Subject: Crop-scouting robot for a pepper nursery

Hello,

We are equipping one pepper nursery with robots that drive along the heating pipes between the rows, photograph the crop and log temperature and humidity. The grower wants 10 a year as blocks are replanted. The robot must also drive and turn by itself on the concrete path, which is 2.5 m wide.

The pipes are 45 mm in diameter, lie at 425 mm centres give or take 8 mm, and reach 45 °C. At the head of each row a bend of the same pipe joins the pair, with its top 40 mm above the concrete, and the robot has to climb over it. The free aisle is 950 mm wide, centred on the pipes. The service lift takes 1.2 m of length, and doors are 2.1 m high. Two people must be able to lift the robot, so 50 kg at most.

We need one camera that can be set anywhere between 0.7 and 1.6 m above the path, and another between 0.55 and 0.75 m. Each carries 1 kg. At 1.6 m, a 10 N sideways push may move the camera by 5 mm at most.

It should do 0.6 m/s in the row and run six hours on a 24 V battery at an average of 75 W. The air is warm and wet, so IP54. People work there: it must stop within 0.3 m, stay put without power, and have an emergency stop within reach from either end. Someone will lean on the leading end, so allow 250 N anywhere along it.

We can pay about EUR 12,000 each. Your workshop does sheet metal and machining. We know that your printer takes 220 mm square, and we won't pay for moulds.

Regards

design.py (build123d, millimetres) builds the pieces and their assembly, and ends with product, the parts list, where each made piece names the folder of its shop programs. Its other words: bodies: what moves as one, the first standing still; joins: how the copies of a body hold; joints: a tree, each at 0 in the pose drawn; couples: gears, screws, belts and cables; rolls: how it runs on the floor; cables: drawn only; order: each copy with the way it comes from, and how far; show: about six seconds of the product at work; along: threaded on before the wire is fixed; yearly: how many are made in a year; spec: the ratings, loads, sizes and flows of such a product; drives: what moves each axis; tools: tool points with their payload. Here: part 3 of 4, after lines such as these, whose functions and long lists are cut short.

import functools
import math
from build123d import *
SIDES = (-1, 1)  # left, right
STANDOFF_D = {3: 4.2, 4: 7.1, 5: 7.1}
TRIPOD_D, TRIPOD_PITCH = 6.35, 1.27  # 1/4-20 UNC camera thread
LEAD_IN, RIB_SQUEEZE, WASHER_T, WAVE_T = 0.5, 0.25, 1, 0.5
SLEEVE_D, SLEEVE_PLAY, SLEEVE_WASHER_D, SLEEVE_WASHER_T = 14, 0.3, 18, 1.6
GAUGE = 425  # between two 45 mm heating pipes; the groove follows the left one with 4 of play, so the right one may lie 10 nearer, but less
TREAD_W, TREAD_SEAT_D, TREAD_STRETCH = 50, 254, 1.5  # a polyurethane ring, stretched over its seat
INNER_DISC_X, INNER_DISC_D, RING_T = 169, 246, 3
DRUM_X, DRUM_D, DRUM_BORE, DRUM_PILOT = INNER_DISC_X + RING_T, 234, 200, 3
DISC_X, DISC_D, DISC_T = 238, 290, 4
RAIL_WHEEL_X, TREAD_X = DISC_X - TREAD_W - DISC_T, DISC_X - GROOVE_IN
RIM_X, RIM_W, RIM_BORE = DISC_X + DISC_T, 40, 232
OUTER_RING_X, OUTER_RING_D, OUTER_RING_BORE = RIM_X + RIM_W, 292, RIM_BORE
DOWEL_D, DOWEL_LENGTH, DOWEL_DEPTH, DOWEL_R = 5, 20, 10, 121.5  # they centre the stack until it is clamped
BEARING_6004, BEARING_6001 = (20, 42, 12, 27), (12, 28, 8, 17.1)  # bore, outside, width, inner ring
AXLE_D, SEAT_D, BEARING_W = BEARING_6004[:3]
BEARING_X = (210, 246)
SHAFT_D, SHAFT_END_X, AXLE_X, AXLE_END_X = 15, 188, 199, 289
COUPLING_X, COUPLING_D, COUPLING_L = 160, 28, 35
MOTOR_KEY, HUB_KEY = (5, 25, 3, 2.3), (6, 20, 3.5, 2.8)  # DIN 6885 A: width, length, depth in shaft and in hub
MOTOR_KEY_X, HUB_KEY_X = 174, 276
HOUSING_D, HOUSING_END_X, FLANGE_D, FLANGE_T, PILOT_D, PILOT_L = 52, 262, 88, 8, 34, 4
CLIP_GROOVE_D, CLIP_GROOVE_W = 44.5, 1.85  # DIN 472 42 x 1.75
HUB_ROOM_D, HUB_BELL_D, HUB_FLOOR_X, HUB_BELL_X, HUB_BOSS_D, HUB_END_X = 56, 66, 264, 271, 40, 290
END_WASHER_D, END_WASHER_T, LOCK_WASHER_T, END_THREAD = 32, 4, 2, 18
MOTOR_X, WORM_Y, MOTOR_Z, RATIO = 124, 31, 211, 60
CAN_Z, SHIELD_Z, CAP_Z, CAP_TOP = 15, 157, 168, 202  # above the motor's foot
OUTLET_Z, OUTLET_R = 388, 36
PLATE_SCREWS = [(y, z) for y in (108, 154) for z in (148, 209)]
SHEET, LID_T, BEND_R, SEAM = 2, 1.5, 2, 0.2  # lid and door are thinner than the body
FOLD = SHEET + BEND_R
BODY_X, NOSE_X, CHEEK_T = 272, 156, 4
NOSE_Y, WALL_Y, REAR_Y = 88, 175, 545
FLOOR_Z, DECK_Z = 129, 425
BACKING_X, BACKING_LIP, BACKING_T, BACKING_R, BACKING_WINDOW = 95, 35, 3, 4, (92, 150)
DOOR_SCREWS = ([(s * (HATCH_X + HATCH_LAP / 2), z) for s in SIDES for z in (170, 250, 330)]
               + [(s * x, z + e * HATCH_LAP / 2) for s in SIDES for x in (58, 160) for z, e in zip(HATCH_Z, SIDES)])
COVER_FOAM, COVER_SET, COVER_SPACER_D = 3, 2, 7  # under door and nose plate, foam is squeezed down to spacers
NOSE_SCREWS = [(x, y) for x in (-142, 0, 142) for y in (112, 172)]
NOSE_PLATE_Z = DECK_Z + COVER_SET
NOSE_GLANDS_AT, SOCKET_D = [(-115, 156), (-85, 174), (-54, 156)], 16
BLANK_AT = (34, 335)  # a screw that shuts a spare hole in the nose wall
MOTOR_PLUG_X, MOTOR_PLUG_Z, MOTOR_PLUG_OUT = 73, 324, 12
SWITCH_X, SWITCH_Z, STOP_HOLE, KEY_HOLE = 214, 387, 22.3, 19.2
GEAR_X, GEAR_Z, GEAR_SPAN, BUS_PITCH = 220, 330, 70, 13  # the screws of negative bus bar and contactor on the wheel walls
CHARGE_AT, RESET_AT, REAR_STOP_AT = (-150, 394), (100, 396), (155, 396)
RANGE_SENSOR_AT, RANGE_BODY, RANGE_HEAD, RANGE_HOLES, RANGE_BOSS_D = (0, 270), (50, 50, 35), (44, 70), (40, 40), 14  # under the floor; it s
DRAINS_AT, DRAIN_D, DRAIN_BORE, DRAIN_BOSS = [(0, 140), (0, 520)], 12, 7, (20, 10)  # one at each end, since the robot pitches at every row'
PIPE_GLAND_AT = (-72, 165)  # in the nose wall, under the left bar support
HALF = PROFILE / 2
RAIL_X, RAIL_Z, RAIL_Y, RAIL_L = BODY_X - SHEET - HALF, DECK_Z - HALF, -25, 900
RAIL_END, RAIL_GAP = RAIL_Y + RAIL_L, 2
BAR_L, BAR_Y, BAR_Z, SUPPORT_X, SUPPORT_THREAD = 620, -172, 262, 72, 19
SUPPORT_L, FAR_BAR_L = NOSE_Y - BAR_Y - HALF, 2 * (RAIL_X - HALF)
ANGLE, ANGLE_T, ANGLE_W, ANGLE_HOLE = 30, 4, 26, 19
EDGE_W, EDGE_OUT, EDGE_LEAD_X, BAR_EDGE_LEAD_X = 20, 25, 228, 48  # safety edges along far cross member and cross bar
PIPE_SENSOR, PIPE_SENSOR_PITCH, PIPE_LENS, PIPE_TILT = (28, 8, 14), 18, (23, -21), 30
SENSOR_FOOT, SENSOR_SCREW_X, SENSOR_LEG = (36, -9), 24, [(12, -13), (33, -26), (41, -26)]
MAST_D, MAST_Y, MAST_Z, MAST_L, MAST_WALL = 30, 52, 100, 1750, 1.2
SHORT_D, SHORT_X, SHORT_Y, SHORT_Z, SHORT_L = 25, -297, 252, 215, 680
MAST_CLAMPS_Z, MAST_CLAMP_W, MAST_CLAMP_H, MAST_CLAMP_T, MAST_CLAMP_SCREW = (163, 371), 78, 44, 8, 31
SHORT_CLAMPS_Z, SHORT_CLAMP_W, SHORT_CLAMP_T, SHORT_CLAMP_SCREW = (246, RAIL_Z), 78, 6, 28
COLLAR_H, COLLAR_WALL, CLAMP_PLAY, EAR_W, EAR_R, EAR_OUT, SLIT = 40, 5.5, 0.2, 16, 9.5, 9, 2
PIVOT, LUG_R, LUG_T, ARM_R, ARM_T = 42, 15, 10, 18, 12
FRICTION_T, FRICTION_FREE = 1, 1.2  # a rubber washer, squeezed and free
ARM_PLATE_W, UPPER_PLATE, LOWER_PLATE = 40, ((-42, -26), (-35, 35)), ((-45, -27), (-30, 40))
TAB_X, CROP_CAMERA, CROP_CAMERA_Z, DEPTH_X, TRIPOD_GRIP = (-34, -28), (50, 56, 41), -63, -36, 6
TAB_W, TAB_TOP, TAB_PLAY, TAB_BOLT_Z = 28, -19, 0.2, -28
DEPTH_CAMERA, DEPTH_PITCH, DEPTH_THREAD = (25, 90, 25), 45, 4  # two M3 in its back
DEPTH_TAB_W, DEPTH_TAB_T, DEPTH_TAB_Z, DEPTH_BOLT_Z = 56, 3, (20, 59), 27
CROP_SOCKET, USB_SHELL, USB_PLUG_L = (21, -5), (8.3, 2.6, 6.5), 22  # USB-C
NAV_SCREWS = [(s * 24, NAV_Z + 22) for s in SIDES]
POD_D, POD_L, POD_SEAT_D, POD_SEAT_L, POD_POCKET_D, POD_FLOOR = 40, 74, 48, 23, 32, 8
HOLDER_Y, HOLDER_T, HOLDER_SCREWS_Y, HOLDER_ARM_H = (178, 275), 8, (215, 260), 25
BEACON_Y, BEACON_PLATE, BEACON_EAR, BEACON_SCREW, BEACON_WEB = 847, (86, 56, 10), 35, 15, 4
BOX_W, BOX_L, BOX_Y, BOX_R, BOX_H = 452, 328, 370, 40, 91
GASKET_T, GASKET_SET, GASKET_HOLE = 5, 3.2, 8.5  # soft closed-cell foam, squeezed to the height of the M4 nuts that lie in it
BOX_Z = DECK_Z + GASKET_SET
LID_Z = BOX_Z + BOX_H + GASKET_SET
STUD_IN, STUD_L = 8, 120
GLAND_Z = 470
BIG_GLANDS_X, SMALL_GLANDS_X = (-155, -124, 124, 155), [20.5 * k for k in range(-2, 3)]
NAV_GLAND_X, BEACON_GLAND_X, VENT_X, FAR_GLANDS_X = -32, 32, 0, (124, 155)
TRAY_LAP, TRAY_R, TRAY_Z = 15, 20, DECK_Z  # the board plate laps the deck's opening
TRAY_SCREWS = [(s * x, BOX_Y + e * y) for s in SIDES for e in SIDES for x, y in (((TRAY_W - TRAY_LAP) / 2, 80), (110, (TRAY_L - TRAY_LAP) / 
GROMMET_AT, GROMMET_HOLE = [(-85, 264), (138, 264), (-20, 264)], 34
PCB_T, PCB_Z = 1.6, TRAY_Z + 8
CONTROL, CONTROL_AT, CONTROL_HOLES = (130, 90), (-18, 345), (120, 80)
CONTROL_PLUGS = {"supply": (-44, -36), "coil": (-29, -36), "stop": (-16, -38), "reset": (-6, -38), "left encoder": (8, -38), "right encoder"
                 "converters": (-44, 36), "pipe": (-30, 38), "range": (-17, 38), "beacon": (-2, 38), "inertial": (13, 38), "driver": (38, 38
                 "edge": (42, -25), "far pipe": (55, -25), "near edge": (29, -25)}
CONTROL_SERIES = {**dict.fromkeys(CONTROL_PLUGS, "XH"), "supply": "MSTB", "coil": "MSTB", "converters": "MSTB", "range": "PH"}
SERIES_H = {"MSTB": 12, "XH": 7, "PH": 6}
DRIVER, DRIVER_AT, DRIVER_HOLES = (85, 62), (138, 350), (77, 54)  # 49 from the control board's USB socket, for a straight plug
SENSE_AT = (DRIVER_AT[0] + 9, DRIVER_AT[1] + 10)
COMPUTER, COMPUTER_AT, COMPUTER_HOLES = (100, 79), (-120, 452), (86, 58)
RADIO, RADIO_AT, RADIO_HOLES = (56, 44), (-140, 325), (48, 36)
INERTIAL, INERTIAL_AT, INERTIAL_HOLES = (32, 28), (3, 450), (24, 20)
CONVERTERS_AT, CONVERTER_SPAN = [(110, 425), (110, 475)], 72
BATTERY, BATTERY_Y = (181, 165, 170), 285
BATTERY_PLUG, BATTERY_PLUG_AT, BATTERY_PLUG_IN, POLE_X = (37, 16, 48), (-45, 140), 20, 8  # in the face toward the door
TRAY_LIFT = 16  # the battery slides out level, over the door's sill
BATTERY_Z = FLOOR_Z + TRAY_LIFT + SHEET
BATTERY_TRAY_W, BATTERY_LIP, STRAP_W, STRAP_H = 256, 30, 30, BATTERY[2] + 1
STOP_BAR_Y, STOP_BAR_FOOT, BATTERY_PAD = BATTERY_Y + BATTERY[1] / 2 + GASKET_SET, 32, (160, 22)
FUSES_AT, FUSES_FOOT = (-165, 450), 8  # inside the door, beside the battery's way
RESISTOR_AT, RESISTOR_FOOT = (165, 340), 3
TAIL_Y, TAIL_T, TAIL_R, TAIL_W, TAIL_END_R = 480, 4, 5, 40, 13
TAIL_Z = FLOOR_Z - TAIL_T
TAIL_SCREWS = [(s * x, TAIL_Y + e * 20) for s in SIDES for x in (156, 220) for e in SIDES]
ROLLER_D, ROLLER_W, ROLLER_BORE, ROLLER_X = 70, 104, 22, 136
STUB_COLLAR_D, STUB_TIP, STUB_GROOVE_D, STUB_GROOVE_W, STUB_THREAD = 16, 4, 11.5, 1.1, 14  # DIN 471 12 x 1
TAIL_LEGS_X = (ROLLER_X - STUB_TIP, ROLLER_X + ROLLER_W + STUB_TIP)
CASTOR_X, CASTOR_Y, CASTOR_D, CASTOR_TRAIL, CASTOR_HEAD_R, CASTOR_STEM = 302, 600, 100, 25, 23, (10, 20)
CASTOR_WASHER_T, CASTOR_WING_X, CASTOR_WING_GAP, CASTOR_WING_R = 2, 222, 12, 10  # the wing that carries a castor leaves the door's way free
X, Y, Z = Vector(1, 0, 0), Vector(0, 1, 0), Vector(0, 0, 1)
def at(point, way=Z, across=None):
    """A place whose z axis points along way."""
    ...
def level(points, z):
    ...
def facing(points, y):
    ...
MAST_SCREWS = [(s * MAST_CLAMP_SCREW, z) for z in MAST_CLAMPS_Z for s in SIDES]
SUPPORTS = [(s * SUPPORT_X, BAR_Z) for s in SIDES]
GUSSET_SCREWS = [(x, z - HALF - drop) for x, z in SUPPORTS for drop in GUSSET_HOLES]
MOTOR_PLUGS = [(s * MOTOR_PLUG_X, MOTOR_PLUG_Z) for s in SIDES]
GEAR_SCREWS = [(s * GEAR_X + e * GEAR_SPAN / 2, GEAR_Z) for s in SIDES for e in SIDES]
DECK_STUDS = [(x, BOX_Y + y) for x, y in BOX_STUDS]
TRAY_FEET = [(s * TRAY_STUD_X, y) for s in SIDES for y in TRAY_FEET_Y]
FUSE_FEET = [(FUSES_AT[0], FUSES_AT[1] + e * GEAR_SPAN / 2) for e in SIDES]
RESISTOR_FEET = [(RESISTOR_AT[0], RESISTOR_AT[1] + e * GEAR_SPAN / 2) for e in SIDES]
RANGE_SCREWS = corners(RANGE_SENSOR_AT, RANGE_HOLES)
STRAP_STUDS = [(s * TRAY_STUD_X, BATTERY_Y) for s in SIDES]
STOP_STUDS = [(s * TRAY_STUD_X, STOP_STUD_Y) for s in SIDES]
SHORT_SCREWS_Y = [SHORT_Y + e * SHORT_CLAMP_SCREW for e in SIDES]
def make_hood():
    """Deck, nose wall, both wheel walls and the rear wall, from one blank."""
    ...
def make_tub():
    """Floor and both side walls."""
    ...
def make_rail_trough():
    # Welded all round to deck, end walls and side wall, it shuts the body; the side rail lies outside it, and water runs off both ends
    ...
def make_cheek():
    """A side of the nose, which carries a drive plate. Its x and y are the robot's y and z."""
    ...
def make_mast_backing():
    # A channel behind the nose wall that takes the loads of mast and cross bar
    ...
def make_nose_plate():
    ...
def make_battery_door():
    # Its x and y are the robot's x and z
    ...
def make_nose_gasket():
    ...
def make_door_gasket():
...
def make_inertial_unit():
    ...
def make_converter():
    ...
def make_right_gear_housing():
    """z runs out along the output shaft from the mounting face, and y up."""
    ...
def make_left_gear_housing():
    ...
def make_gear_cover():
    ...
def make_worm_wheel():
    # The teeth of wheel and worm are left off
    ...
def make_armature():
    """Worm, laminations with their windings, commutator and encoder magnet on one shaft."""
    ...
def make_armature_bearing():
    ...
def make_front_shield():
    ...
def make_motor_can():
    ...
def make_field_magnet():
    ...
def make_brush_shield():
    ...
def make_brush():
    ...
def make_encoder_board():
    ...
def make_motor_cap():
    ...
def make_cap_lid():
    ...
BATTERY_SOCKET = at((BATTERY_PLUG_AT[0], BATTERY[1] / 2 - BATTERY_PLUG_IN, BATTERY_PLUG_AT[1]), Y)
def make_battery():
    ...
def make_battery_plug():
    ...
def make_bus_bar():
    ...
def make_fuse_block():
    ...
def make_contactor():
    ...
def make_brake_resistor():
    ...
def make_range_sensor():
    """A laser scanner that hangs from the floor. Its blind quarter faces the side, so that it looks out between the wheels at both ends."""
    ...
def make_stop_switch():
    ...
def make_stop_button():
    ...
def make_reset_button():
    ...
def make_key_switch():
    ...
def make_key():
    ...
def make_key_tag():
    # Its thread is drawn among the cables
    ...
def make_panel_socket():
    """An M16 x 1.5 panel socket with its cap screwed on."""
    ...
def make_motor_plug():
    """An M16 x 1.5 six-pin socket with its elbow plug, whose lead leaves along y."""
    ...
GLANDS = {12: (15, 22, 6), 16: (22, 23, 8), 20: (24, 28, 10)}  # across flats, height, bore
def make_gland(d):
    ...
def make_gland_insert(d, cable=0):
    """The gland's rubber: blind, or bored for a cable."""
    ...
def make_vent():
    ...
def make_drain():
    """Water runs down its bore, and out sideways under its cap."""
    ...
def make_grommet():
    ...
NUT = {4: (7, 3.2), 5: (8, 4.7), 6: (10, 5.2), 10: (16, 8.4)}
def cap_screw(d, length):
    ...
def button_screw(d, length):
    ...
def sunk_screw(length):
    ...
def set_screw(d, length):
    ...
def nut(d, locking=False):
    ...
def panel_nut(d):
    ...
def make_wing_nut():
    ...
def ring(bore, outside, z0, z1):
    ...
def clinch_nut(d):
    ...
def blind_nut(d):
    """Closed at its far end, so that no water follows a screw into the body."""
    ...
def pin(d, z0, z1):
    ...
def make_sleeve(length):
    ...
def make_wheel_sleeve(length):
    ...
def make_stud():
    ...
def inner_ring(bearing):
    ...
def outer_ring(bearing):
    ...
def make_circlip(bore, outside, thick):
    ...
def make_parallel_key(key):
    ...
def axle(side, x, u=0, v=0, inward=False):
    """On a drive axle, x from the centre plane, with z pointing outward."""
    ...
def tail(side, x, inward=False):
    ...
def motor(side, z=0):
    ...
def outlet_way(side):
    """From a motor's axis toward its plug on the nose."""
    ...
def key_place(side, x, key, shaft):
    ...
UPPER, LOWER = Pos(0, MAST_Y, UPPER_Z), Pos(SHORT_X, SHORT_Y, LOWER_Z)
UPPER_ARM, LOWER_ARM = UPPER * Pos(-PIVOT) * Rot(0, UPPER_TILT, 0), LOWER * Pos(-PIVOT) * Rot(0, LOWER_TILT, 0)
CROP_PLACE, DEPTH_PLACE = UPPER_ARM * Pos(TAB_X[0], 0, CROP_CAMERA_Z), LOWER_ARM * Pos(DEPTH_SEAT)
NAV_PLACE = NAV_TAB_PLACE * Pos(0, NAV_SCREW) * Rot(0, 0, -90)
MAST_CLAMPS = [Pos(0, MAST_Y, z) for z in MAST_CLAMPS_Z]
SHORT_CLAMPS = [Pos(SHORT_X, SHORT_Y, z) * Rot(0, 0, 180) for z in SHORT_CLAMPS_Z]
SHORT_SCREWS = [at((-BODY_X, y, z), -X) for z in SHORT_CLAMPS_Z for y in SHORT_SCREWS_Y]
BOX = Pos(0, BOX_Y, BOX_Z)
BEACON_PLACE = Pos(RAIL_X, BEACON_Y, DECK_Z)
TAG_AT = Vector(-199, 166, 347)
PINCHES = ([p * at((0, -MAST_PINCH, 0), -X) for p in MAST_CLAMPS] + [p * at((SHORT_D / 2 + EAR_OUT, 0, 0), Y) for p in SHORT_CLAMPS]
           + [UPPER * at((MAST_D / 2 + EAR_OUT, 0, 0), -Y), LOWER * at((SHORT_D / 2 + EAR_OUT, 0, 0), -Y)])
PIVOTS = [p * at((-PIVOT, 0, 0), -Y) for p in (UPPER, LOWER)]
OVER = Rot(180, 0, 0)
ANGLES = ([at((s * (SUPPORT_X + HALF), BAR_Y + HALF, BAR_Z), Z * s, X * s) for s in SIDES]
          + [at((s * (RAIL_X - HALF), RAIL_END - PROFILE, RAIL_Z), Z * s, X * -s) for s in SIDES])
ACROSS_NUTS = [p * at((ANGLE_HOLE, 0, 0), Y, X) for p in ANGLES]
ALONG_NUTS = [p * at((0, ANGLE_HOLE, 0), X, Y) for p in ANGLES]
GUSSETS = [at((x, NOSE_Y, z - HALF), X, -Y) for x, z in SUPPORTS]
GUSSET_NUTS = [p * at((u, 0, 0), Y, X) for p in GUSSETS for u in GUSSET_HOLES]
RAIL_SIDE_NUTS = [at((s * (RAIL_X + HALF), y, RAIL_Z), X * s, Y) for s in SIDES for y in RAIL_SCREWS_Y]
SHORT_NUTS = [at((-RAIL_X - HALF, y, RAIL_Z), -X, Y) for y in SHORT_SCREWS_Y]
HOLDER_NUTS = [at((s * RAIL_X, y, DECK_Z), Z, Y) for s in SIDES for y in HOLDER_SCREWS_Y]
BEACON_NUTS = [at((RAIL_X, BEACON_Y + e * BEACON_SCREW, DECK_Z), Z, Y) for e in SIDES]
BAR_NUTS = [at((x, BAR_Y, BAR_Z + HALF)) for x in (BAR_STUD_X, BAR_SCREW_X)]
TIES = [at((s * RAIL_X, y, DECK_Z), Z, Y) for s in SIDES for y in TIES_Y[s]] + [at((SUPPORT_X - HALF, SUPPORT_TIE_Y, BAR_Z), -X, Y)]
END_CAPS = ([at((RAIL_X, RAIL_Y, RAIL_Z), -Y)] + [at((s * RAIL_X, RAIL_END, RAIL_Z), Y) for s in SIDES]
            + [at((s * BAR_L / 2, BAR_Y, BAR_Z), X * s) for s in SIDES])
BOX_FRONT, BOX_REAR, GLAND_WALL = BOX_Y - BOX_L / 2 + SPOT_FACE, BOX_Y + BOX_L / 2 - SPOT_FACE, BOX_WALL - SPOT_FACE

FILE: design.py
BIG_GLANDS = [at((x, BOX_FRONT, GLAND_Z), -Y, Z) for x in BIG_GLANDS_X]
NAV_GLAND, *REAR_GLANDS = [at((x, BOX_REAR, GLAND_Z), Y, Z) for x in (NAV_GLAND_X, BEACON_GLAND_X, *FAR_GLANDS_X)]  # beacon, safety edge, far pipe sensor
SMALL_GLANDS = [at((x, BOX_FRONT, GLAND_Z), -Y, Z) for x in SMALL_GLANDS_X]
VENT = at((VENT_X, BOX_REAR, GLAND_Z), Y, Z)
NOSE_GLANDS = [at(p) for p in level(NOSE_GLANDS_AT, NOSE_PLATE_Z + SHEET)]
CHARGE = at(facing([CHARGE_AT], REAR_Y)[0], Y)
PLUGS = [at(p, -Y) for p in facing(MOTOR_PLUGS, NOSE_Y)]
STOP, KEY = at((SWITCH_X, WALL_Y, SWITCH_Z), -Y), at((-SWITCH_X, WALL_Y, SWITCH_Z), -Y)
REAR_STOP, RESET = [at(p, Y) for p in facing([REAR_STOP_AT, RESET_AT], REAR_Y)]
BLANK = at(facing([BLANK_AT], NOSE_Y)[0], -Y)
# The drive end's sensor follows the left pipe, the far end's the right one
SENSOR_BRACKETS = [Pos(-TREAD_X, BAR_Y, BAR_Z - HALF), Pos(GAUGE - TREAD_X, RAIL_END - HALF, RAIL_Z - HALF) * Rot(0, 0, 180)]
PIPE_SENSORS = [p * PIPE_EYE for p in SENSOR_BRACKETS]
SENSOR_NUTS = [p * at((SENSOR_SCREW_X, 0, 0), -Z) for p in SENSOR_BRACKETS]
PIPE_GLAND, RANGE_SENSOR = at(facing([PIPE_GLAND_AT], NOSE_Y)[0], -Y), at((*RANGE_SENSOR_AT, FLOOR_Z))
DRAINS = [at(p, -Z) for p in level(DRAINS_AT, FLOOR_Z)]
BATTERY_PLACE = Pos(0, BATTERY_Y, BATTERY_Z)
FUSES, RESISTOR = [at(p, Z, Y) for p in level([FUSES_AT, RESISTOR_AT], FLOOR_Z + TRAY_LIFT)]
DOOR = at((0, REAR_Y + COVER_SET, 0), -Y)
BUS, CONTACTOR = at((-GEAR_X, WALL_Y + SHEET, GEAR_Z), Y, -X), at((GEAR_X, WALL_Y + SHEET, GEAR_Z), Y, -X)


def behind(place, depth):
    """For a nut on the far side of a wall."""
    return place * Pos(0, 0, -depth) * OVER


def lifted(places, height):
    return [p * Pos(0, 0, height) for p in places]


def copies(shape, places):
    return [place * shape for place in places]


def both(shape, x, inward=False):
    return [axle(s, x, inward=inward) * shape for s in SIDES]


def round_axles(shape, x, points, inward=False, sides=SIDES):
    return [axle(s, x, u, v * s, inward) * shape for s in sides for u, v in points]


def on_motors(shape, *places):
    return [motor(s) * p * shape for s in SIDES for p in places or [Pos()]]


def upright(shape, points, z, way=Z):
    return [at(p, way) * shape for p in level(points, z)]


if __name__ == "__main__":
    cheek, stub, castor_wheel, cap = make_cheek(), make_stub_axle(), make_castor_wheel(), make_motor_cap()
    slot_nut, motor_key, hub_key, pod = make_slot_nut(), make_parallel_key(MOTOR_KEY), make_parallel_key(HUB_KEY), make_pod()
    washer, spacer = ring(5.3, 10, 0, WASHER_T), ring(4.3, COVER_SPACER_D, 0, COVER_SET)
    dowel = pin(DOWEL_D + 0.01, 0, DOWEL_LENGTH)  # m6
    castors = [Pos(s * CASTOR_X, CASTOR_Y, TAIL_Z) for s in SIDES]
    sleeve_washer = ring(6.4, SLEEVE_WASHER_D, 0, SLEEVE_WASHER_T)
    roller_bearings = [tail(s, x) for s in SIDES for x in (ROLLER_X, ROLLER_X + ROLLER_W - BEARING_6001[2])]
    assembly = Compound(children=[
        # welded body
        Pos() * make_tub(),  # Tub-1
        Pos() * make_hood(),  # Hood-1
        *copies(cheek, [at((x, 0, 0), X) for x in (-NOSE_X, NOSE_X - CHEEK_T)]),  # Cheek
        Pos() * make_mast_backing(),  # Mast backing-1
        *copies(make_rail_trough(), [Pos(0, (WALL_Y + REAR_Y) / 2) * Rot(0, 0, turn) for turn in (180, 0)]),  # Rail trough
        *upright(blind_nut(6), TAIL_SCREWS, FLOOR_Z + SHEET),  # Floor nut
        *copies(ring(DRAIN_D, DRAIN_BOSS[0], 0, DRAIN_BOSS[1]), DRAINS),  # Drain boss
        *copies(blind_nut(6), [at((SHEET - BODY_X, y, SHORT_CLAMPS_Z[0]), X) for y in SHORT_SCREWS_Y]),  # Side nut
        *copies(blind_nut(6), [at((s * (NOSE_X - CHEEK_T), y, z), X * -s) for s in SIDES for y, z in PLATE_SCREWS]),  # Cheek nut
        *copies(blind_nut(6), [at(p, Y) for p in facing(MAST_SCREWS + GUSSET_SCREWS, NOSE_Y + SHEET + BACKING_T)]),  # Backing nut
        *upright(blind_nut(4), DECK_STUDS + NOSE_SCREWS, DECK_Z - SHEET, -Z),  # Deck nut
        *copies(blind_nut(4), [at(p, -Y) for p in facing(DOOR_SCREWS + NAV_SCREWS, REAR_Y - SHEET)]),  # Rear nut
        *upright(clinch_nut(4), TRAY_SCREWS, DECK_Z - SHEET, -Z),  # Board plate nut
        *upright(ring(5, STANDOFF_D[5], 0, TRAY_LIFT), TRAY_FEET, FLOOR_Z),  # Floor standoff
        *upright(ring(4, STANDOFF_D[4], 0, TRAY_LIFT), FUSE_FEET + RESISTOR_FEET, FLOOR_Z),  # Fuse standoff
        # gearmotors
        axle(-1, NOSE_X) * make_left_gear_housing(),  # Left gear housing-1
        axle(1, NOSE_X) * make_right_gear_housing(),  # Right gear housing-1
        *both(make_gear_cover(), NOSE_X),  # Gear cover
        *both(make_worm_wheel(), NOSE_X),  # Worm wheel
        *on_motors(make_armature()),  # Armature
        *on_motors(make_armature_bearing(), Pos(0, 0, CAN_Z - 7), Pos(0, 0, CAP_Z - 8)),  # Armature bearing
        *on_motors(make_front_shield()),  # Front shield
        *on_motors(make_motor_can()),  # Motor can
        *on_motors(make_field_magnet(), Rot(0, 0, 25), Rot(0, 0, 205)),  # Field magnet
        *on_motors(make_brush_shield()),  # Brush shield
        *on_motors(make_brush(), Pos(), Rot(0, 0, 180)),  # Brush
        *on_motors(make_encoder_board()),  # Encoder board
        *[motor(s) * at((0, 0, 0), Z, outlet_way(s)) * cap for s in SIDES],  # Motor cap
        *on_motors(make_cap_lid()),  # Cap lid
        # drive plates and axles
        axle(-1, NOSE_X) * make_left_drive_plate(),  # Left drive plate-1
        axle(1, NOSE_X) * make_right_drive_plate(),  # Right drive plate-1
        *round_axles(sunk_screw(20), HOUSING_X, BOSSES),  # Gearmotor screw
        *round_axles(sunk_screw(16), HOUSING_X, PLATE_SUNK[len(BOSSES):]),  # Drive plate screw
        *both(make_bearing_housing(), HOUSING_X),  # Bearing housing
        *round_axles(cap_screw(6, 16), HOUSING_X + FLANGE_T, HOUSING_SCREWS),  # Housing screw
        *both(make_coupling(), COUPLING_X),  # Coupling
        *[axle(s, MOTOR_KEY_X) * at((SHAFT_D / 2 - MOTOR_KEY[2] + MOTOR_KEY[0] + 4, 0, 0), X) * set_screw(4, 4) for s in SIDES],  # Coupling screw
        *both(make_coupling_disc(), CROSS_X),  # Coupling disc
        *both(make_axle(), AXLE_X),  # Axle
        *[key_place(s, MOTOR_KEY_X, MOTOR_KEY, SHAFT_D) * motor_key for s in SIDES],  # Motor key
        *[key_place(s, HUB_KEY_X, HUB_KEY, AXLE_D) * hub_key for s in SIDES],  # Hub key
        *[axle(s, x) * inner_ring(BEARING_6004) for s in SIDES for x in BEARING_X],  # Axle bearing inner
        *[axle(s, x) * outer_ring(BEARING_6004) for s in SIDES for x in BEARING_X],  # Axle bearing outer
        *both(make_inner_spacer(), BEARING_X[0] + BEARING_W),  # Inner spacer
        *both(make_outer_spacer(), BEARING_X[0] + BEARING_W),  # Outer spacer
        *both(make_circlip(SEAT_D - 5, CLIP_GROOVE_D, 1.75), CLIP_X),  # Housing circlip
        *both(make_hub_spacer(), CLIP_X),  # Hub spacer
        # double wheels
        *both(make_hub(), RIM_X),  # Hub
        *both(make_wheel_disc(), DISC_X),  # Wheel disc
        *round_axles(cap_screw(6, 16), DISC_X, HUB_SCREWS, True),  # Hub screw
        *[axle(s, DISC_X + (DISC_T - DOWEL_LENGTH) / 2, *p) * dowel for s in SIDES for p in DOWELS],  # Dowel
        axle(-1, RAIL_WHEEL_X) * make_guide_wheel(),  # Guide wheel-1
        axle(1, RAIL_WHEEL_X + DISC_T) * make_flat_wheel(),  # Flat wheel-1
        axle(-1, DISC_X - TREAD_W) * make_guide_tread(),  # Guide tread-1
        axle(1, DISC_X - TREAD_W) * make_flat_tread(),  # Flat tread-1
        axle(1, RAIL_WHEEL_X) * make_clamp_ring(),  # Clamp ring-1
        *both(make_rim(), RIM_X),  # Rim
        *both(make_tyre(), RIM_X),  # Tyre
        *round_axles(button_screw(3, 6), DISC_X, TYRE_SCREWS, True, [1]),  # Tyre screw
        *round_axles(make_wheel_sleeve(GUIDE_W), RAIL_WHEEL_X, BOLTS, sides=[-1]),  # Guide sleeve
        *round_axles(make_wheel_sleeve(FLAT_W), RAIL_WHEEL_X + DISC_T, BOLTS, sides=[1]),  # Flat sleeve
        *round_axles(make_wheel_sleeve(RIM_W), RIM_X, BOLTS),  # Rim sleeve
        *both(make_outer_ring(), OUTER_RING_X),  # Outer ring
        *round_axles(cap_screw(5, 110), OUTER_RING_X + RING_T, BOLTS),  # Wheel bolt
        *[axle(-1, RAIL_WHEEL_X, u, -v, True) * washer for u, v in BOLTS],  # Wheel washer
        *[axle(s, RAIL_WHEEL_X - WASHER_T * (s < 0), u, v * s, True) * nut(5, True) for s in SIDES for u, v in BOLTS],  # Wheel nut
        *both(make_drum(), DRUM_X),  # Drum
        *both(make_inner_disc(), INNER_DISC_X),  # Inner disc
        *round_axles(button_screw(4, 30), INNER_DISC_X, DRUM_SCREWS, True),  # Drum screw
        *both(make_end_washer(), HUB_END_X),  # End washer
        *both(ring(8.7, 13.5, 0, LOCK_WASHER_T), HUB_END_X + END_WASHER_T),  # End lock washer
        *both(button_screw(8, 20), HUB_END_X + END_WASHER_T + LOCK_WASHER_T),  # End screw
        # tail
        Pos() * make_left_tail_bracket(),  # Left tail bracket-1
        Pos() * make_right_tail_bracket(),  # Right tail bracket-1
        *upright(button_screw(6, 12), TAIL_SCREWS, TAIL_Z, -Z),  # Tail screw
        *copies(make_castor_head(), castors),  # Castor head
        *copies(make_castor_fork(), castors),  # Castor fork
        *[at((s * CASTOR_X, CASTOR_Y - CASTOR_TRAIL, CASTOR_D / 2), X) * castor_wheel for s in SIDES],  # Castor wheel
        *copies(ring(10.5, 20, 0, CASTOR_WASHER_T), lifted(castors, TAIL_T)),  # Castor washer
        *copies(nut(10, True), lifted(castors, TAIL_T + CASTOR_WASHER_T)),  # Castor nut
        tail(-1, ROLLER_X) * make_guide_roller(),  # Guide roller-1
        tail(1, ROLLER_X) * make_flat_roller(),  # Flat roller-1
        *[tail(s, ROLLER_X) * stub for s in SIDES],  # Stub axle
        *copies(inner_ring(BEARING_6001), roller_bearings),  # Roller bearing inner
        *copies(outer_ring(BEARING_6001), roller_bearings),  # Roller bearing outer
        *copies(make_circlip(STUB_GROOVE_D, 15.5, 1), [tail(s, ROLLER_X, True) for s in SIDES]),  # Stub circlip
        *copies(cap_screw(6, 16), [p for s in SIDES for p in (tail(s, TAIL_LEGS_X[0] - TAIL_T, True), tail(s, TAIL_LEGS_X[1] + TAIL_T))]),  # Stub screw
        # profiles
        *copies(make_side_rail(), [at((s * RAIL_X, RAIL_Y, RAIL_Z), Y) for s in SIDES]),  # Side rail
        at((-BAR_L / 2, BAR_Y, BAR_Z), X) * make_cross_bar(),  # Cross bar-1
        *copies(make_bar_support(), [at(p, -Y) for p in facing(SUPPORTS, NOSE_Y)]),  # Bar support
        at((-FAR_BAR_L / 2, RAIL_END - HALF, RAIL_Z), X) * make_far_cross_member(),  # Far cross member-1
        *copies(cap_screw(8, 20), [at(p, Y) for p in facing(SUPPORTS, NOSE_Y + SHEET + BACKING_T)]),  # Support screw
        *copies(make_gusset(), GUSSETS),  # Gusset
        *copies(slot_nut, GUSSET_NUTS),  # Gusset slot nut
        *copies(button_screw(6, 12), lifted(GUSSET_NUTS, ANGLE_T)),  # Gusset slot screw
        *copies(button_screw(6, 16), [at(p, -Y) for p in facing(GUSSET_SCREWS, NOSE_Y - ANGLE_T)]),  # Gusset wall screw
        *copies(make_corner_angle(), ANGLES),  # Corner angle
        *copies(slot_nut, ACROSS_NUTS),  # Cross slot nut
        *copies(slot_nut, ALONG_NUTS),  # Angle slot nut
        *copies(button_screw(6, 12), lifted(ACROSS_NUTS + ALONG_NUTS, ANGLE_T)),  # Angle screw
        *copies(slot_nut, RAIL_SIDE_NUTS + SHORT_NUTS),  # Side slot nut
        *copies(button_screw(6, 10), lifted(RAIL_SIDE_NUTS, SHEET)),  # Rail screw
        *copies(slot_nut, HOLDER_NUTS + BEACON_NUTS),  # Top slot nut
        *copies(slot_nut, BAR_NUTS),  # Bar slot nut
        BAR_NUTS[0] * nut(6),  # Bar stud nut-1
        BAR_NUTS[0] * Pos(0, 0, NUT[6][1]) * cap_screw(6, 12),  # Bar stud-1
        BAR_NUTS[1] * cap_screw(6, 8),  # Bar screw-1
        *copies(make_tie_block(), TIES),  # Tie block
        *copies(make_end_cap(), END_CAPS),  # End cap
        at((0, RAIL_END, RAIL_Z), Y) * make_safety_edge(FAR_BAR_L),  # Safety edge-1
        at((0, BAR_Y - HALF, BAR_Z), -Y) * make_safety_edge(BAR_L),  # Bar safety edge-1
        *copies(make_sensor_bracket(), SENSOR_BRACKETS),  # Sensor bracket
        *copies(slot_nut, SENSOR_NUTS),  # Sensor slot nut
        *copies(button_screw(6, 10), lifted(SENSOR_NUTS, SHEET)),  # Sensor bracket screw
        *copies(make_pipe_sensor(), PIPE_SENSORS),  # Pipe sensor
        *copies(button_screw(3, 8), [p * at(hole, X) * Pos(0, 0, SHEET) for p in PIPE_SENSORS for hole in PIPE_SENSOR_HOLES]),  # Pipe sensor screw
        # masts and cameras
        *copies(make_mast_clamp(), MAST_CLAMPS),  # Mast clamp
        *copies(button_screw(6, 20), [at(p, -Y) for p in facing(MAST_SCREWS, NOSE_Y - MAST_CLAMP_T)]),  # Mast clamp screw
        *copies(make_short_mast_clamp(), SHORT_CLAMPS),  # Short mast clamp
        *copies(make_sleeve(SHORT_CLAMP_T), SHORT_SCREWS),  # Clamp sleeve
        *copies(sleeve_washer, lifted(SHORT_SCREWS, SHORT_CLAMP_T)),  # Clamp washer
        *copies(button_screw(6, 16), lifted(SHORT_SCREWS, SHORT_CLAMP_T + SLEEVE_WASHER_T)),  # Short clamp screw
        Pos(0, MAST_Y, MAST_Z) * make_tall_mast(),  # Tall mast-1
        Pos(SHORT_X, SHORT_Y, SHORT_Z) * make_short_mast(),  # Short mast-1
        *copies(make_mast_cap(MAST_D), [Pos(0, MAST_Y, MAST_Z + MAST_L), Pos(0, MAST_Y, MAST_Z) * OVER]),  # Tall mast cap
        *copies(make_mast_cap(SHORT_D), [Pos(SHORT_X, SHORT_Y, SHORT_Z + SHORT_L), Pos(SHORT_X, SHORT_Y, SHORT_Z) * OVER]),  # Short mast cap
        UPPER * make_upper_collar(),  # Upper collar-1
        LOWER * make_lower_collar(),  # Lower collar-1
        *copies(cap_screw(5, 25), lifted(PINCHES, EAR_W / 2)),  # Pinch screw
        *copies(nut(5, True), [behind(p, EAR_W / 2) for p in PINCHES]),  # Pinch nut
        UPPER_ARM * make_upper_arm(),  # Upper arm-1
        UPPER_ARM * make_camera_tab(),  # Camera tab-1
        UPPER_ARM * at((UPPER_PLATE[0][0], 0, TAB_BOLT_Z), -X) * cap_screw(5, 25),  # Tab bolt-1
        UPPER_ARM * at((UPPER_PLATE[0][1], 0, TAB_BOLT_Z), X) * nut(5, True),  # Tab nut-1
        LOWER_ARM * make_lower_arm(),  # Lower arm-1
        LOWER_ARM * make_depth_tab(),  # Depth tab-1
        LOWER_ARM * at((LOWER_PLATE[0][0], 0, DEPTH_BOLT_Z), -X) * cap_screw(5, 35),  # Depth tab bolt-1
        LOWER_ARM * at((DEPTH_TAB_X, 0, DEPTH_BOLT_Z), X) * nut(5, True),  # Depth tab nut-1
        *copies(ring(5.3, 28, -FRICTION_FREE / 2, FRICTION_FREE / 2), PIVOTS),  # Friction washer
        *copies(washer, lifted(PIVOTS, FRICTION_T / 2 + ARM_T)),  # Pivot washer
        *copies(cap_screw(5, 35), lifted(PIVOTS, FRICTION_T / 2 + ARM_T + WASHER_T)),  # Pivot screw
        *copies(washer, [behind(p, FRICTION_T / 2 + LUG_T) for p in PIVOTS]),  # Pivot nut washer
        *copies(nut(5, True), [behind(p, FRICTION_T / 2 + LUG_T + WASHER_T) for p in PIVOTS]),  # Pivot nut
        CROP_PLACE * make_crop_camera(),  # Crop camera-1
        CROP_PLACE * at((5 - CROP_CAMERA[0], 0, 0), -X) * make_crop_lens(),  # Crop lens-1
        CROP_PLACE * Pos(0, *CROP_SOCKET) * make_camera_plug(),  # Camera plug-1
        *copies(make_depth_camera(), [DEPTH_PLACE, NAV_PLACE]),  # Depth camera
        CROP_PLACE * at((TRIPOD_GRIP, 0, 0), X) * cap_screw(TRIPOD_D, 12.7),  # Camera screw-1
        *copies(button_screw(3, 6), lifted([DEPTH_PLACE * at(p, X) for p in DEPTH_HOLES], DEPTH_TAB_T)),  # Depth camera screw
        Pos() * make_nav_bracket(),  # Nav bracket-1
        behind(NAV_PLACE, SHEET) * cap_screw(TRIPOD_D, 9.5),  # Nav camera screw-1
        *copies(button_screw(4, 8), [at(p, Y) for p in facing(NAV_SCREWS, REAR_Y + SHEET)]),  # Nav bracket screw
        # antenna, probe and beacon
        Pos() * make_antenna_holder(),  # Antenna holder-1
        Pos() * make_probe_holder(),  # Probe holder-1
        *copies(make_sleeve(HOLDER_T), HOLDER_NUTS),  # Holder sleeve
        *copies(sleeve_washer, lifted(HOLDER_NUTS, HOLDER_T)),  # Holder washer
        *copies(button_screw(6, 16), lifted(HOLDER_NUTS, HOLDER_T + SLEEVE_WASHER_T)),  # Holder screw
        PODS[0] * pod,  # Antenna-1
        PODS[1] * pod,  # Climate probe-1
        *copies(panel_nut(16), [behind(p, POD_FLOOR) for p in PODS]),  # Pod nut
        BEACON_PLACE * make_beacon_plate(),  # Beacon plate-1
        *copies(make_sleeve(BEACON_WEB), BEACON_NUTS),  # Beacon sleeve
        *copies(sleeve_washer, lifted(BEACON_NUTS, BEACON_WEB)),  # Beacon washer
        *copies(button_screw(6, 12), lifted(BEACON_NUTS, BEACON_WEB + SLEEVE_WASHER_T)),  # Beacon plate screw
        *copies(ring(4, 5, -8, 0), [BEACON_PLACE * Pos(s * BEACON_EAR, 0, BEACON_PLATE[2]) for s in SIDES]),  # Beacon insert
        BEACON_PLACE * Pos(0, 0, BEACON_PLATE[2]) * make_beacon(),  # Beacon-1
        *copies(cap_screw(4, 10), [BEACON_PLACE * Pos(s * BEACON_EAR, 0, BEACON_PLATE[2] + 2.5) for s in SIDES]),  # Beacon screw
        # switches, sockets and supply
        *copies(make_stop_switch(), [STOP, REAR_STOP]),  # Stop switch

        *copies(make_stop_button(), [STOP, REAR_STOP]),  # Stop button
        RESET * make_stop_switch(),  # Reset switch-1
        RESET * make_reset_button(),  # Reset button-1
        *copies(panel_nut(22), [behind(p, SHEET) for p in (STOP, REAR_STOP, RESET)]),  # Stop nut
        KEY * make_key_switch(),  # Key switch-1
        KEY * make_key(),  # Switch key-1
        behind(KEY, SHEET) * panel_nut(19),  # Key switch nut-1
        Pos(TAG_AT) * Rot(0, 20, 0) * make_key_tag(),  # Key tag-1
        FUSES * make_fuse_block(),  # Fuse block-1
        *upright(button_screw(4, 16), FUSE_FEET, FLOOR_Z + TRAY_LIFT + FUSES_FOOT),  # Fuse block screw
        BUS * make_bus_bar(),  # Bus bar-1
        CONTACTOR * make_contactor(),  # Contactor-1
        RESISTOR * make_brake_resistor(),  # Brake resistor-1
        *upright(button_screw(4, 10), RESISTOR_FEET, FLOOR_Z + TRAY_LIFT + RESISTOR_FOOT),  # Resistor screw
        RANGE_SENSOR * make_range_sensor(),  # Range sensor-1
        *upright(button_screw(3, 8), RANGE_SCREWS, FLOOR_Z + SHEET),  # Range sensor screw
        *copies(make_drain(), lifted(DRAINS, DRAIN_BOSS[1])),  # Drain
        PIPE_GLAND * make_gland(12),  # Pipe gland-1
        PIPE_GLAND * make_gland_insert(12, 3),  # Pipe gland seal-1
        behind(PIPE_GLAND, SHEET + BACKING_T) * panel_nut(12),  # Pipe gland nut-1
        BLANK * button_screw(4, 8),  # Blanking screw-1
        behind(BLANK, SHEET) * nut(4),  # Blanking nut-1
        *copies(button_screw(4, 10), [at(p, -Y) for p in facing(GEAR_SCREWS, WALL_Y)]),  # Wall screw
        *copies(make_motor_plug(), PLUGS),  # Motor plug
        *copies(panel_nut(16), [behind(p, SHEET + BACKING_T) for p in PLUGS]),  # Motor plug nut
        Pos(0, 0, NOSE_PLATE_Z) * make_nose_plate(),  # Nose plate-1
        Pos(0, 0, NOSE_PLATE_Z - COVER_FOAM) * make_nose_gasket(),  # Nose gasket-1
        *upright(spacer, NOSE_SCREWS, DECK_Z),  # Nose spacer
        *upright(button_screw(4, 10), NOSE_SCREWS, NOSE_PLATE_Z + SHEET),  # Nose plate screw
        *copies(make_gland(SOCKET_D), NOSE_GLANDS),  # Nose gland
        NOSE_GLANDS[0] * make_gland_insert(SOCKET_D),  # Nose gland plug-1
        *copies(make_gland_insert(SOCKET_D, 4), NOSE_GLANDS[1:]),  # Nose gland seal
        CHARGE * make_panel_socket(),  # Charge socket-1
        *copies(panel_nut(16), [behind(p, SHEET) for p in NOSE_GLANDS + [CHARGE]]),  # Socket nut
        Pos(0, 0, BATTERY_Z - SHEET) * make_battery_tray(),  # Battery tray-1
        *upright(make_stud(), STRAP_STUDS + STOP_STUDS, BATTERY_Z - SHEET),  # Strap stud
        *upright(button_screw(5, 10), TRAY_FEET, BATTERY_Z),  # Tray screw
        BATTERY_PLACE * make_battery_strap(),  # Battery strap-1
        *upright(nut(5, True), STRAP_STUDS, BATTERY_Z + SHEET),  # Strap nut
        BATTERY_PLACE * make_battery(),  # Battery-1
        BATTERY_PLACE * BATTERY_SOCKET * make_battery_plug(),  # Battery plug-1
        Pos(0, STOP_BAR_Y, BATTERY_Z) * make_battery_stop(),  # Battery stop-1
        at((0, STOP_BAR_Y + (GASKET_T - GASKET_SET) / 2, BATTERY_Z + (FOLD + BATTERY_LIP) / 2), -Y) * make_battery_pad(),  # Battery pad-1
        *upright(ring(5.3, 10, 0, WAVE_T), STOP_STUDS, BATTERY_Z + SHEET),  # Wing nut washer
        *upright(make_wing_nut(), STOP_STUDS, BATTERY_Z + SHEET + WAVE_T),  # Wing nut
        DOOR * Pos(0, 0, -LID_T) * make_battery_door(),  # Battery door-1
        DOOR * make_door_gasket(),  # Door gasket-1
        *copies(spacer, [DOOR * Pos(p) for p in DOOR_SCREWS]),  # Door spacer
        *copies(button_screw(4, 10), [behind(DOOR * Pos(p), LID_T) for p in DOOR_SCREWS]),  # Door screw
        # electronics
        *upright(make_grommet(), GROMMET_AT, TRAY_Z + SHEET),  # Deck grommet
        Pos(0, 0, TRAY_Z) * make_board_plate(),  # Board plate-1
        *upright(button_screw(4, 8), TRAY_SCREWS, TRAY_Z + SHEET),  # Board plate screw
        *upright(ring(3, STANDOFF_D[3], 0, 8), BOARD_POSTS, TRAY_Z),  # Board standoff
        *upright(clinch_nut(3), CONVERTER_SCREWS, TRAY_Z, -Z),  # Converter nut
        Pos(*CONTROL_AT, PCB_Z) * make_control_board(),  # Control board-1
        Pos(*DRIVER_AT, PCB_Z) * make_motor_driver(),  # Motor driver-1
        Pos(*SENSE_AT, PCB_Z + PCB_T) * make_sense_resistor(),  # Sense resistor-1
        Pos(*COMPUTER_AT, PCB_Z) * make_computer_board(),  # Computer-1
        Pos(*COMPUTER_AT, PCB_Z) * make_computer_cooler(),  # Computer cooler-1
        Pos(*RADIO_AT, PCB_Z) * make_radio(),  # Radio-1
        Pos(*INERTIAL_AT, PCB_Z) * make_inertial_unit(),  # Inertial unit-1
        *upright(button_screw(3, 6), BOARD_POSTS, PCB_Z + PCB_T),  # Board screw
        Pos(*CONVERTERS_AT[0], TRAY_Z + SHEET) * make_converter(),  # Computer converter-1
        Pos(*CONVERTERS_AT[1], TRAY_Z + SHEET) * make_converter(),  # Radio converter-1
        *upright(button_screw(3, 6), CONVERTER_SCREWS, TRAY_Z + SHEET + 2),  # Converter screw
        # box
        *upright(pin(4, -STUD_L, 0), DECK_STUDS, DECK_Z - 8 + STUD_L),  # Box stud
        *upright(nut(4), DECK_STUDS, DECK_Z),  # Foot nut
        *copies(make_gasket(), [Pos(0, BOX_Y, z - (GASKET_T + GASKET_SET) / 2) for z in (BOX_Z, LID_Z)]),  # Gasket
        BOX * make_box_front_left(),  # Box front left-1
        BOX * make_box_front(),  # Box front-1
        BOX * make_box_front_right(),  # Box front right-1
        BOX * make_box_rear_left(),  # Box rear left-1
        BOX * make_box_rear(),  # Box rear-1
        BOX * make_box_rear_right(),  # Box rear right-1
        *upright(nut(4), DECK_STUDS, BOX_Z + BOX_H),  # Box nut
        *copies(make_gland(20), BIG_GLANDS),  # Large gland
        *copies(make_gland_insert(20, 6), BIG_GLANDS[:2] + BIG_GLANDS[3:]),  # Large gland seal
        BIG_GLANDS[2] * make_gland_insert(20),  # Large gland plug-1
        *copies(panel_nut(20), [behind(p, GLAND_WALL) for p in BIG_GLANDS]),  # Large gland nut
        *copies(make_gland(12), SMALL_GLANDS + REAR_GLANDS),  # Small gland
        REAR_GLANDS[0] * make_gland_insert(12, 4),  # Small gland seal-1
        *copies(make_gland_insert(12, 3), REAR_GLANDS[1:]),  # Far gland seal
        NAV_GLAND * make_gland(SOCKET_D),  # Nav gland-1
        NAV_GLAND * make_gland_insert(SOCKET_D, 4),  # Nav gland seal-1
        behind(NAV_GLAND, GLAND_WALL) * panel_nut(SOCKET_D),  # Nav gland nut-1
        *copies(make_gland_insert(12), SMALL_GLANDS[:-1]),  # Small gland plug
        SMALL_GLANDS[-1] * make_gland_insert(12, 3),  # Edge gland seal-1
        VENT * make_vent(),  # Vent-1
        *copies(panel_nut(12), [behind(p, GLAND_WALL) for p in SMALL_GLANDS + REAR_GLANDS + [VENT]]),  # Small gland nut
        Pos(0, BOX_Y, LID_Z) * make_lid(),  # Lid-1
        *upright(nut(4), DECK_STUDS, LID_Z + LID_T),  # Lid nut
    ])


# ---------------------------------------------------------------- cables
def run(d, points):
    """Points and directions along a polyline whose corners are rounded to 3.6 diameters."""
    points = [Vector(p) for p in points]
    ways = [(b - a).normalized() for a, b in zip(points, points[1:])]
    out = [(points[0], ways[0])]
    for corner, before, after in zip(points[1:], ways, ways[1:]):
        reach = 3.6 * d * math.tan(math.radians(before.get_angle(after)) / 2)
        out += [(corner - before * reach, before), (corner + after * reach, after)]
    out.append((points[-1], ways[-1]))
    return [(p, w) for k, (p, w) in enumerate(out) if k == 0 or (p - out[k - 1][0]).length > 0.5]


def cable(d, colour, *stretches):
    """Each stretch is a body and the points, with their directions, that move with it."""
    return {"d": d, "finish": colour + " rubber", "through": [[body, [round(v, 2) for v in p], [round(v, 3) for v in w]] for body, way in stretches for p, w in way]}


def lead(d, colour, *points):
    return cable(d, colour, ("frame", run(d, points)))


def hanging(*points):
    """A free cable through points; the first and the last only give its end directions."""
    points = [Vector(p) for p in points]
    return [(b, ((b - a).normalized() + (c - b).normalized()).normalized()) for a, b, c in zip(points, points[1:], points[2:])]


def spot(place, x=0, y=0, z=0):
    return (place * Pos(x, y, z)).position


def out_of(place, x, y, z, reach):
    """A terminal, and a point in front of it."""
    return [spot(place, x, y, z), spot(place, x, y, z + reach)]


def through_deck(k, dx, dy, below, above):
    x, y = GROMMET_AT[k][0] + dx, GROMMET_AT[k][1] + dy
    return [(x, y, below), (x, y, above)]


def plug(name, height, dx=0):
    """Down into a socket of the control board."""
    x, y = CONTROL_AT[0] + CONTROL_PLUGS[name][0] + dx, CONTROL_AT[1] + CONTROL_PLUGS[name][1]
    return [(x, y, height), (x, y, PCB_Z + PCB_T + SERIES_H[CONTROL_SERIES[name]])]


def driver_terminal(x):
    return (DRIVER_AT[0] + x, DRIVER_AT[1] - 30, TERMINAL_Z)


def usb_port(k, upper):
    """Straight out, for the length of a plug."""
    x, y, z = COMPUTER_AT[0] - 27 + 18 * k, COMPUTER_AT[1] - COMPUTER[1] / 2, PCB_Z + 6 + 7 * upper
    return [(x, y - 45, z), (x, y, z)]


def bus_stud(k, reach):
    return out_of(BUS, BUS_PITCH * k, 0, 22, reach)


def through_gland(place, d, outside, inside):
    return [spot(place, z=GLANDS[d][1] + outside), spot(place, z=-10 - inside)]


def reserve(k, low, across, dx, dy, x):
    """A camera lead's spare length hangs as a loop in the nose, and is drawn out through the slackened gland."""
    top = USB_TOPS[k]
    loop = [(top.X, top.Y, low), (top.X + across, top.Y, low), (top.X + across, top.Y, DECK_Z - 36)]
    return run(4, [top, *loop, *through_deck(0, dx, dy, DECK_Z - 36, 470), (x, 320, 470), *usb_port(k, 0)])


def motor_lead(side):
    way, foot = outlet_way(side), spot(PLUGS[side > 0], 0, 20, MOTOR_PLUG_OUT)
    return lead(7, "black", Vector(side * MOTOR_X, WORM_Y, OUTLET_Z) + way * OUTLET_R, (foot.X, foot.Y, OUTLET_Z), foot)


def converter_side(k, end, x=0):
    return Vector(CONVERTERS_AT[k][0] + x, CONVERTERS_AT[k][1] + end * 17, TRAY_Z + 11)


TERMINAL_Z = PCB_Z + 9
POLES = BATTERY_PLACE * BATTERY_SOCKET
USB_TOPS = [spot(p, z=GLANDS[SOCKET_D][1]) for p in NOSE_GLANDS]
CROP_OUT, DEPTH_OUT, NAV_OUT = spot(CROP_PLACE, USB_PLUG_L, *CROP_SOCKET), spot(DEPTH_PLACE, -4, 36, 0), spot(NAV_PLACE, 0, -DEPTH_CAMERA[1] / 2, 12)
CONTROL_USB = Vector(CONTROL_AT[0] + CONTROL[0] / 2 - 1, CONTROL_AT[1], PCB_Z + 7)
SMA = [Vector(RADIO_AT[0] + x, RADIO_AT[1] - 28, PCB_Z + 4.5) for x in (-10, 10)]

# Rails: the battery gives 25.6 V and 30 A, through its own protection board and its plug, to the fuse block; the bus bar is the common return.
#   Drives, 24 V 25 A: fuse, contactor, motor driver, 2.5 mm2 pairs to the motor plugs, gearmotors. Each motor has a 15 A limit and a 7.5 A fuse
#     on the driver, which reports both currents to the control board; that cuts a motor that stays over its rated current. The driver's supply is
#     read through a 100k resistor on the driver itself, so that no core of the signal lead can carry more than 0.3 mA of it.
#   Logic, 24 V 5 A: fuse, key switch, control board; from there both converters and, behind a 0.5 A fuse, both pipe sensors and the range sensor.
#   12 V 5 A, computer converter: the computer, whose USB ports feed the three cameras and talk to the radio and the control board.
#   5 V 3 A, radio converter: the radio, with two coaxial leads to the antenna.
#   5 V 0.5 A, the control board's regulator: microcontroller, both encoders, inertial unit, climate probe and beacon.
#   Stop: both stop buttons and both safety edges lie in series with a relay on the control board, which holds itself and feeds the contactor's coil.
#     Once it has dropped, only the reset button picks it up again. The microcontroller reads it, and has a transistor of its own in the coil's return.
#   People: the range sensor holds a second relay in the coil's feed while its stop fields, 660 wide and 0.4 m past each end, are clear.
#     Its warning fields reach 1.2 m, and make the microcontroller creep.
#   End of the rail: the pipe sensors see the pipes 265 ahead of the drive wheels and 560 ahead of the tail rollers; the robot stops in 175.
#   Braking: without coil current the contactor lays the driver's supply on the brake resistor, and the motors brake through the driver's diodes.
#     At rest the worms hold.
#   Charging, 29.2 V 8 A: charge socket, 10 A fuse, battery.
# A lead with several cores is one cable, and most plugs and lugs on the leads' ends are not drawn
cables = [
    lead(5, "red", *out_of(POLES, POLE_X, 0, 0, 102), *out_of(FUSES, 0, -21, 32, 110)[::-1]),
    lead(5, "black", *out_of(POLES, -POLE_X, 0, 0, 78), (-150, 420, 300), *bus_stud(-2, 150)[::-1]),
    lead(4, "red", *out_of(CHARGE, -3, 0, -16, -30), *out_of(FUSES, 18, 21, 32, 170)[::-1]),
    lead(4, "black", *out_of(CHARGE, 3, 0, -16, -45), (-215, 400, 360), *bus_stud(2, 130)[::-1]),
    lead(5, "red", *out_of(FUSES, -18, 21, 32, 200), (150, 330, 377), *out_of(CONTACTOR, 15, 7, 58, 55)[::-1]),
    lead(5, "red", *out_of(CONTACTOR, 0, 7, 58, 30), (220, 265, 385), *through_deck(1, -2, 6, 385, TERMINAL_Z), driver_terminal(-5)),
    lead(5, "black", *bus_stud(-1, 45), (-150, 244, 351), *through_deck(1, 2, -6, 351, TERMINAL_Z + 22), (DRIVER_AT[0] + 5, 296, TERMINAL_Z), driver_terminal(5)),
    lead(4, "red", *out_of(CONTACTOR, -15, 7, 58, 87), *out_of(RESISTOR, -18, 0, 22, 80)[::-1]),
    lead(4, "black", *out_of(RESISTOR, 18, 0, 22, 178), (-150, 330, 345), *bus_stud(0, 90)[::-1]),
    lead(3, "red", *out_of(FUSES, 0, 21, 32, 190), (-205, 420, 375), *out_of(KEY, -4, 0, -36, -60)[::-1]),
    lead(3, "red", *out_of(KEY, 4, 0, -36, -42), *through_deck(0, 1, 10, SWITCH_Z + 24, 480), *plug("supply", 480, -2.5)),
    lead(3, "black", *bus_stud(1, 62), (-200, 261, 360), *through_deck(0, 3, 4, 360, 475), *plug("supply", 475, 2.5)),
    # contactor coil, stop loop and reset
    lead(2.5, "red", *out_of(CONTACTOR, -8, -13, 58, 18), (110, 250, 326), *through_deck(0, 9, -1, 335, 485), *plug("coil", 485, -2.5)),
    lead(2.5, "blue", *out_of(CONTACTOR, 8, -13, 58, 12), (110, 240, 330), *through_deck(0, 8, -7, 340, 490), *plug("coil", 490, 2.5)),
    lead(2.5, "yellow", *out_of(STOP, -4, 0, -46, -15), (-28, 230, 402), *through_deck(2, -8, -6, 402, 470), *plug("stop", 470, -1.25)),
    lead(2.5, "yellow", *out_of(STOP, 4, 0, -46, -30), (200, 330, 405), *out_of(REAR_STOP, 4, 0, -46, -30)[::-1]),
    lead(2.5, "yellow", *out_of(REAR_STOP, -4, 0, -46, -30), (0, 320, 400), *through_deck(2, -9, 3, 400, 464), *plug("stop", 464, 1.25)),
    *[lead(2.5, "blue", *out_of(RESET, 4 * e, 0, -46, -30), (-10 + 4 * e, 340, 408), *through_deck(2, -3 + 2 * e, 10, 408, 470), *plug("reset", 470, 1.25 * e)) for e in SIDES],
    # pipe sensors, range sensor and safety edges
    lead(3, "black", *out_of(PIPE_SENSORS[0], 0, 0, PIPE_SENSOR[2], 20), (-135, -132, 255), (-105, -118, 236), (-SUPPORT_X, -105, 236),
         *[(-SUPPORT_X, y, BAR_Z - 10) for y in (-70, 14)], spot(PIPE_GLAND, z=NOSE_Y - 14), spot(PIPE_GLAND, z=-52),  # in the slot, and down
         (-30, 160, 200), (-23, 170, 372), *through_deck(2, -3, -1, 372, 497), *plug("pipe", 497)),
    lead(3, "black", *out_of(PIPE_SENSORS[1], 0, 0, PIPE_SENSOR[2], 30), (225, 798, RAIL_Z + 2), *[(RAIL_X - 10, y, RAIL_Z + 2) for y in (765, 620)], (215, 590, RAIL_Z + 6),
         *through_gland(REAR_GLANDS[2], 12, 22, 20), (125, 440, 498), *plug("far pipe", 498)),
    lead(3, "black", (EDGE_LEAD_X, RAIL_END + 8, RAIL_Z - EDGE_W / 2), *[(EDGE_LEAD_X, y, 378) for y in (RAIL_END + 8, 800)], (EDGE_LEAD_X, 770, RAIL_Z - 2),
         *[(RAIL_X - 10, y, RAIL_Z - 2) for y in (740, 620)], (205, 586, RAIL_Z), *through_gland(REAR_GLANDS[1], 12, 16, 20), (95, 440, 498), *plug("edge", 498)),
    lead(3, "black", *[(BAR_EDGE_LEAD_X, BAR_Y - HALF - 8, z) for z in (BAR_Z - EDGE_W / 2, 230)], (BAR_EDGE_LEAD_X, -135, 230),
         *[(BAR_EDGE_LEAD_X, y, BAR_Z) for y in (-105, 66)], (BAR_EDGE_LEAD_X, 66, 455),  # past the right support's tie block, and up
         *through_gland(SMALL_GLANDS[-1], 12, 16, 20), *plug("near edge", 470)),
    lead(3, "grey", *out_of(RANGE_SENSOR, 0, 0, SHEET, 11), (10, 175, FLOOR_Z + 13), (10, 175, 382), (15, 270, 382), *through_deck(2, 6, 7, 382, 502), *plug("range", 502)),
    # motors and encoders
    *[motor_lead(s) for s in SIDES],
    lead(6, "black", *out_of(PLUGS[0], 0, -3, -16, -24), (20, 132, 340), (60, 215, 362), *through_deck(1, -8, -1, 370, TERMINAL_Z), (DRIVER_AT[0] - 20, 295, TERMINAL_Z), driver_terminal(-20)),
    lead(6, "black", *out_of(PLUGS[1], 0, -3, -16, -60), (150, 215, 345), *through_deck(1, 9, -3, 362, TERMINAL_Z), (DRIVER_AT[0] + 20, 297, TERMINAL_Z), driver_terminal(20)),
    lead(4, "grey", *out_of(PLUGS[0], 0, 4, -16, -80), *through_deck(2, 2, -9, 362, 485), (0, 280, 485), *plug("left encoder", 485)),
    lead(4, "grey", *out_of(PLUGS[1], 0, 4, -16, -90), *through_deck(2, 8, -2, 375, 478), *plug("right encoder", 478)),
    # cameras
    cable(4, "black",
          ("upper camera", hanging(spot(CROP_PLACE, 0, *CROP_SOCKET), CROP_OUT, spot(CROP_PLACE, 2 * USB_PLUG_L, *CROP_SOCKET))),
          ("upper collar", hanging(CROP_OUT, (-33, 52, 1240), (-29, 34, 1270), (-27, 35, 1298), (-26, 53, 1310), (-26, 70, 1298), (-28, 78, 1262), (-36, 88, 1190), (-41, 80, 1107))),
          ("frame", hanging((-36, 88, 1190), (-41, 80, 1107), (-35, 72, 1024), (-17, 76, 917), (-16, 80, 779), (-30, 100, 725), (-72, 130, 671), (-90, 150, 610), (-101, 165, 544),
                            (-93, 174, 484), USB_TOPS[1])),
          ("frame", reserve(1, FLOOR_Z + 9, -45, -8, -3, -125))),
    cable(4, "black",
          ("lower camera", hanging(DEPTH_OUT + Vector(-5, 0, 8), DEPTH_OUT, (-368, 295, 727))),
          ("frame", hanging(DEPTH_OUT, (-362, 295, 727), (-319, 295, 651), (-280, 285, 567), (-246, 245, 515), (-214, 196, 488), (-172, 168, 446), (-121, 128, 438), (-70, 104, 436),
                            (-40, 104, 444), (-36, 120, 470), (-48, 143, 474), USB_TOPS[2])),
          ("frame", reserve(2, 270, 35, -1, -7, -108))),
    lead(4, "black", NAV_OUT, NAV_OUT - X * 25, (-70, 590, GLAND_Z - 25), *through_gland(NAV_GLAND, SOCKET_D, 34, 25), (-105, 400, 486), (-135, 335, 486), *usb_port(1, 1)),
    # antenna, probe and beacon
    lead(6, "black", *out_of(PODS[0], 3, 0, -15, -26), (-168, 128, 430), *through_gland(BIG_GLANDS[0], 20, 30, 25), SMA[0] - Y * 25, SMA[0]),
    lead(6, "black", *out_of(PODS[0], -3, 0, -15, -34), (-162, 112, 432), *through_gland(BIG_GLANDS[1], 20, 34, 25), SMA[1] - Y * 25, SMA[1]),
    cable(6, "black", ("frame", hanging(spot(PODS[1], 10, 0, -18), spot(PODS[1], z=-18), spot(PODS[1], -22, 0, -18), (168, 153, 440), (157, 157, 461), spot(BIG_GLANDS[3], z=32))),
          ("frame", run(6, [*through_gland(BIG_GLANDS[3], 20, 0, 22), *plug("probe", 490)]))),
    lead(4, "black", spot(BEACON_PLACE, 0, -27.5, 18), spot(BEACON_PLACE, 0, -45, 18), *[(RAIL_X, y, DECK_Z - 5) for y in (760, 640)], (RAIL_X, 600, DECK_Z + 18),  # in the slot
         *through_gland(REAR_GLANDS[0], 12, 34, 30), *plug("beacon", 480)),
    # inside the box
    lead(4, "grey", *plug("driver", 470)[::-1], (DRIVER_AT[0], DRIVER_AT[1] + 25, 476), (DRIVER_AT[0], DRIVER_AT[1] + 25, PCB_Z + 9)),
    lead(3, "grey", *plug("inertial", 460)[::-1], (INERTIAL_AT[0], INERTIAL_AT[1] - 10, 460), (INERTIAL_AT[0], INERTIAL_AT[1] - 10, PCB_Z + 8)),
    lead(3.5, "black", CONTROL_USB, CONTROL_USB + X * 44, CONTROL_USB + Vector(44, 0, 69), (-111, 335, 509), (-111, 335, 480), *usb_port(2, 1)),
    lead(4, "red", *plug("converters", 468)[::-1], (-62, 412, 468), (60, 400, 468), converter_side(0, -1, -14) - Y * 20, converter_side(0, -1, -14)),
    lead(4, "red", converter_side(0, 1), converter_side(1, -1)),
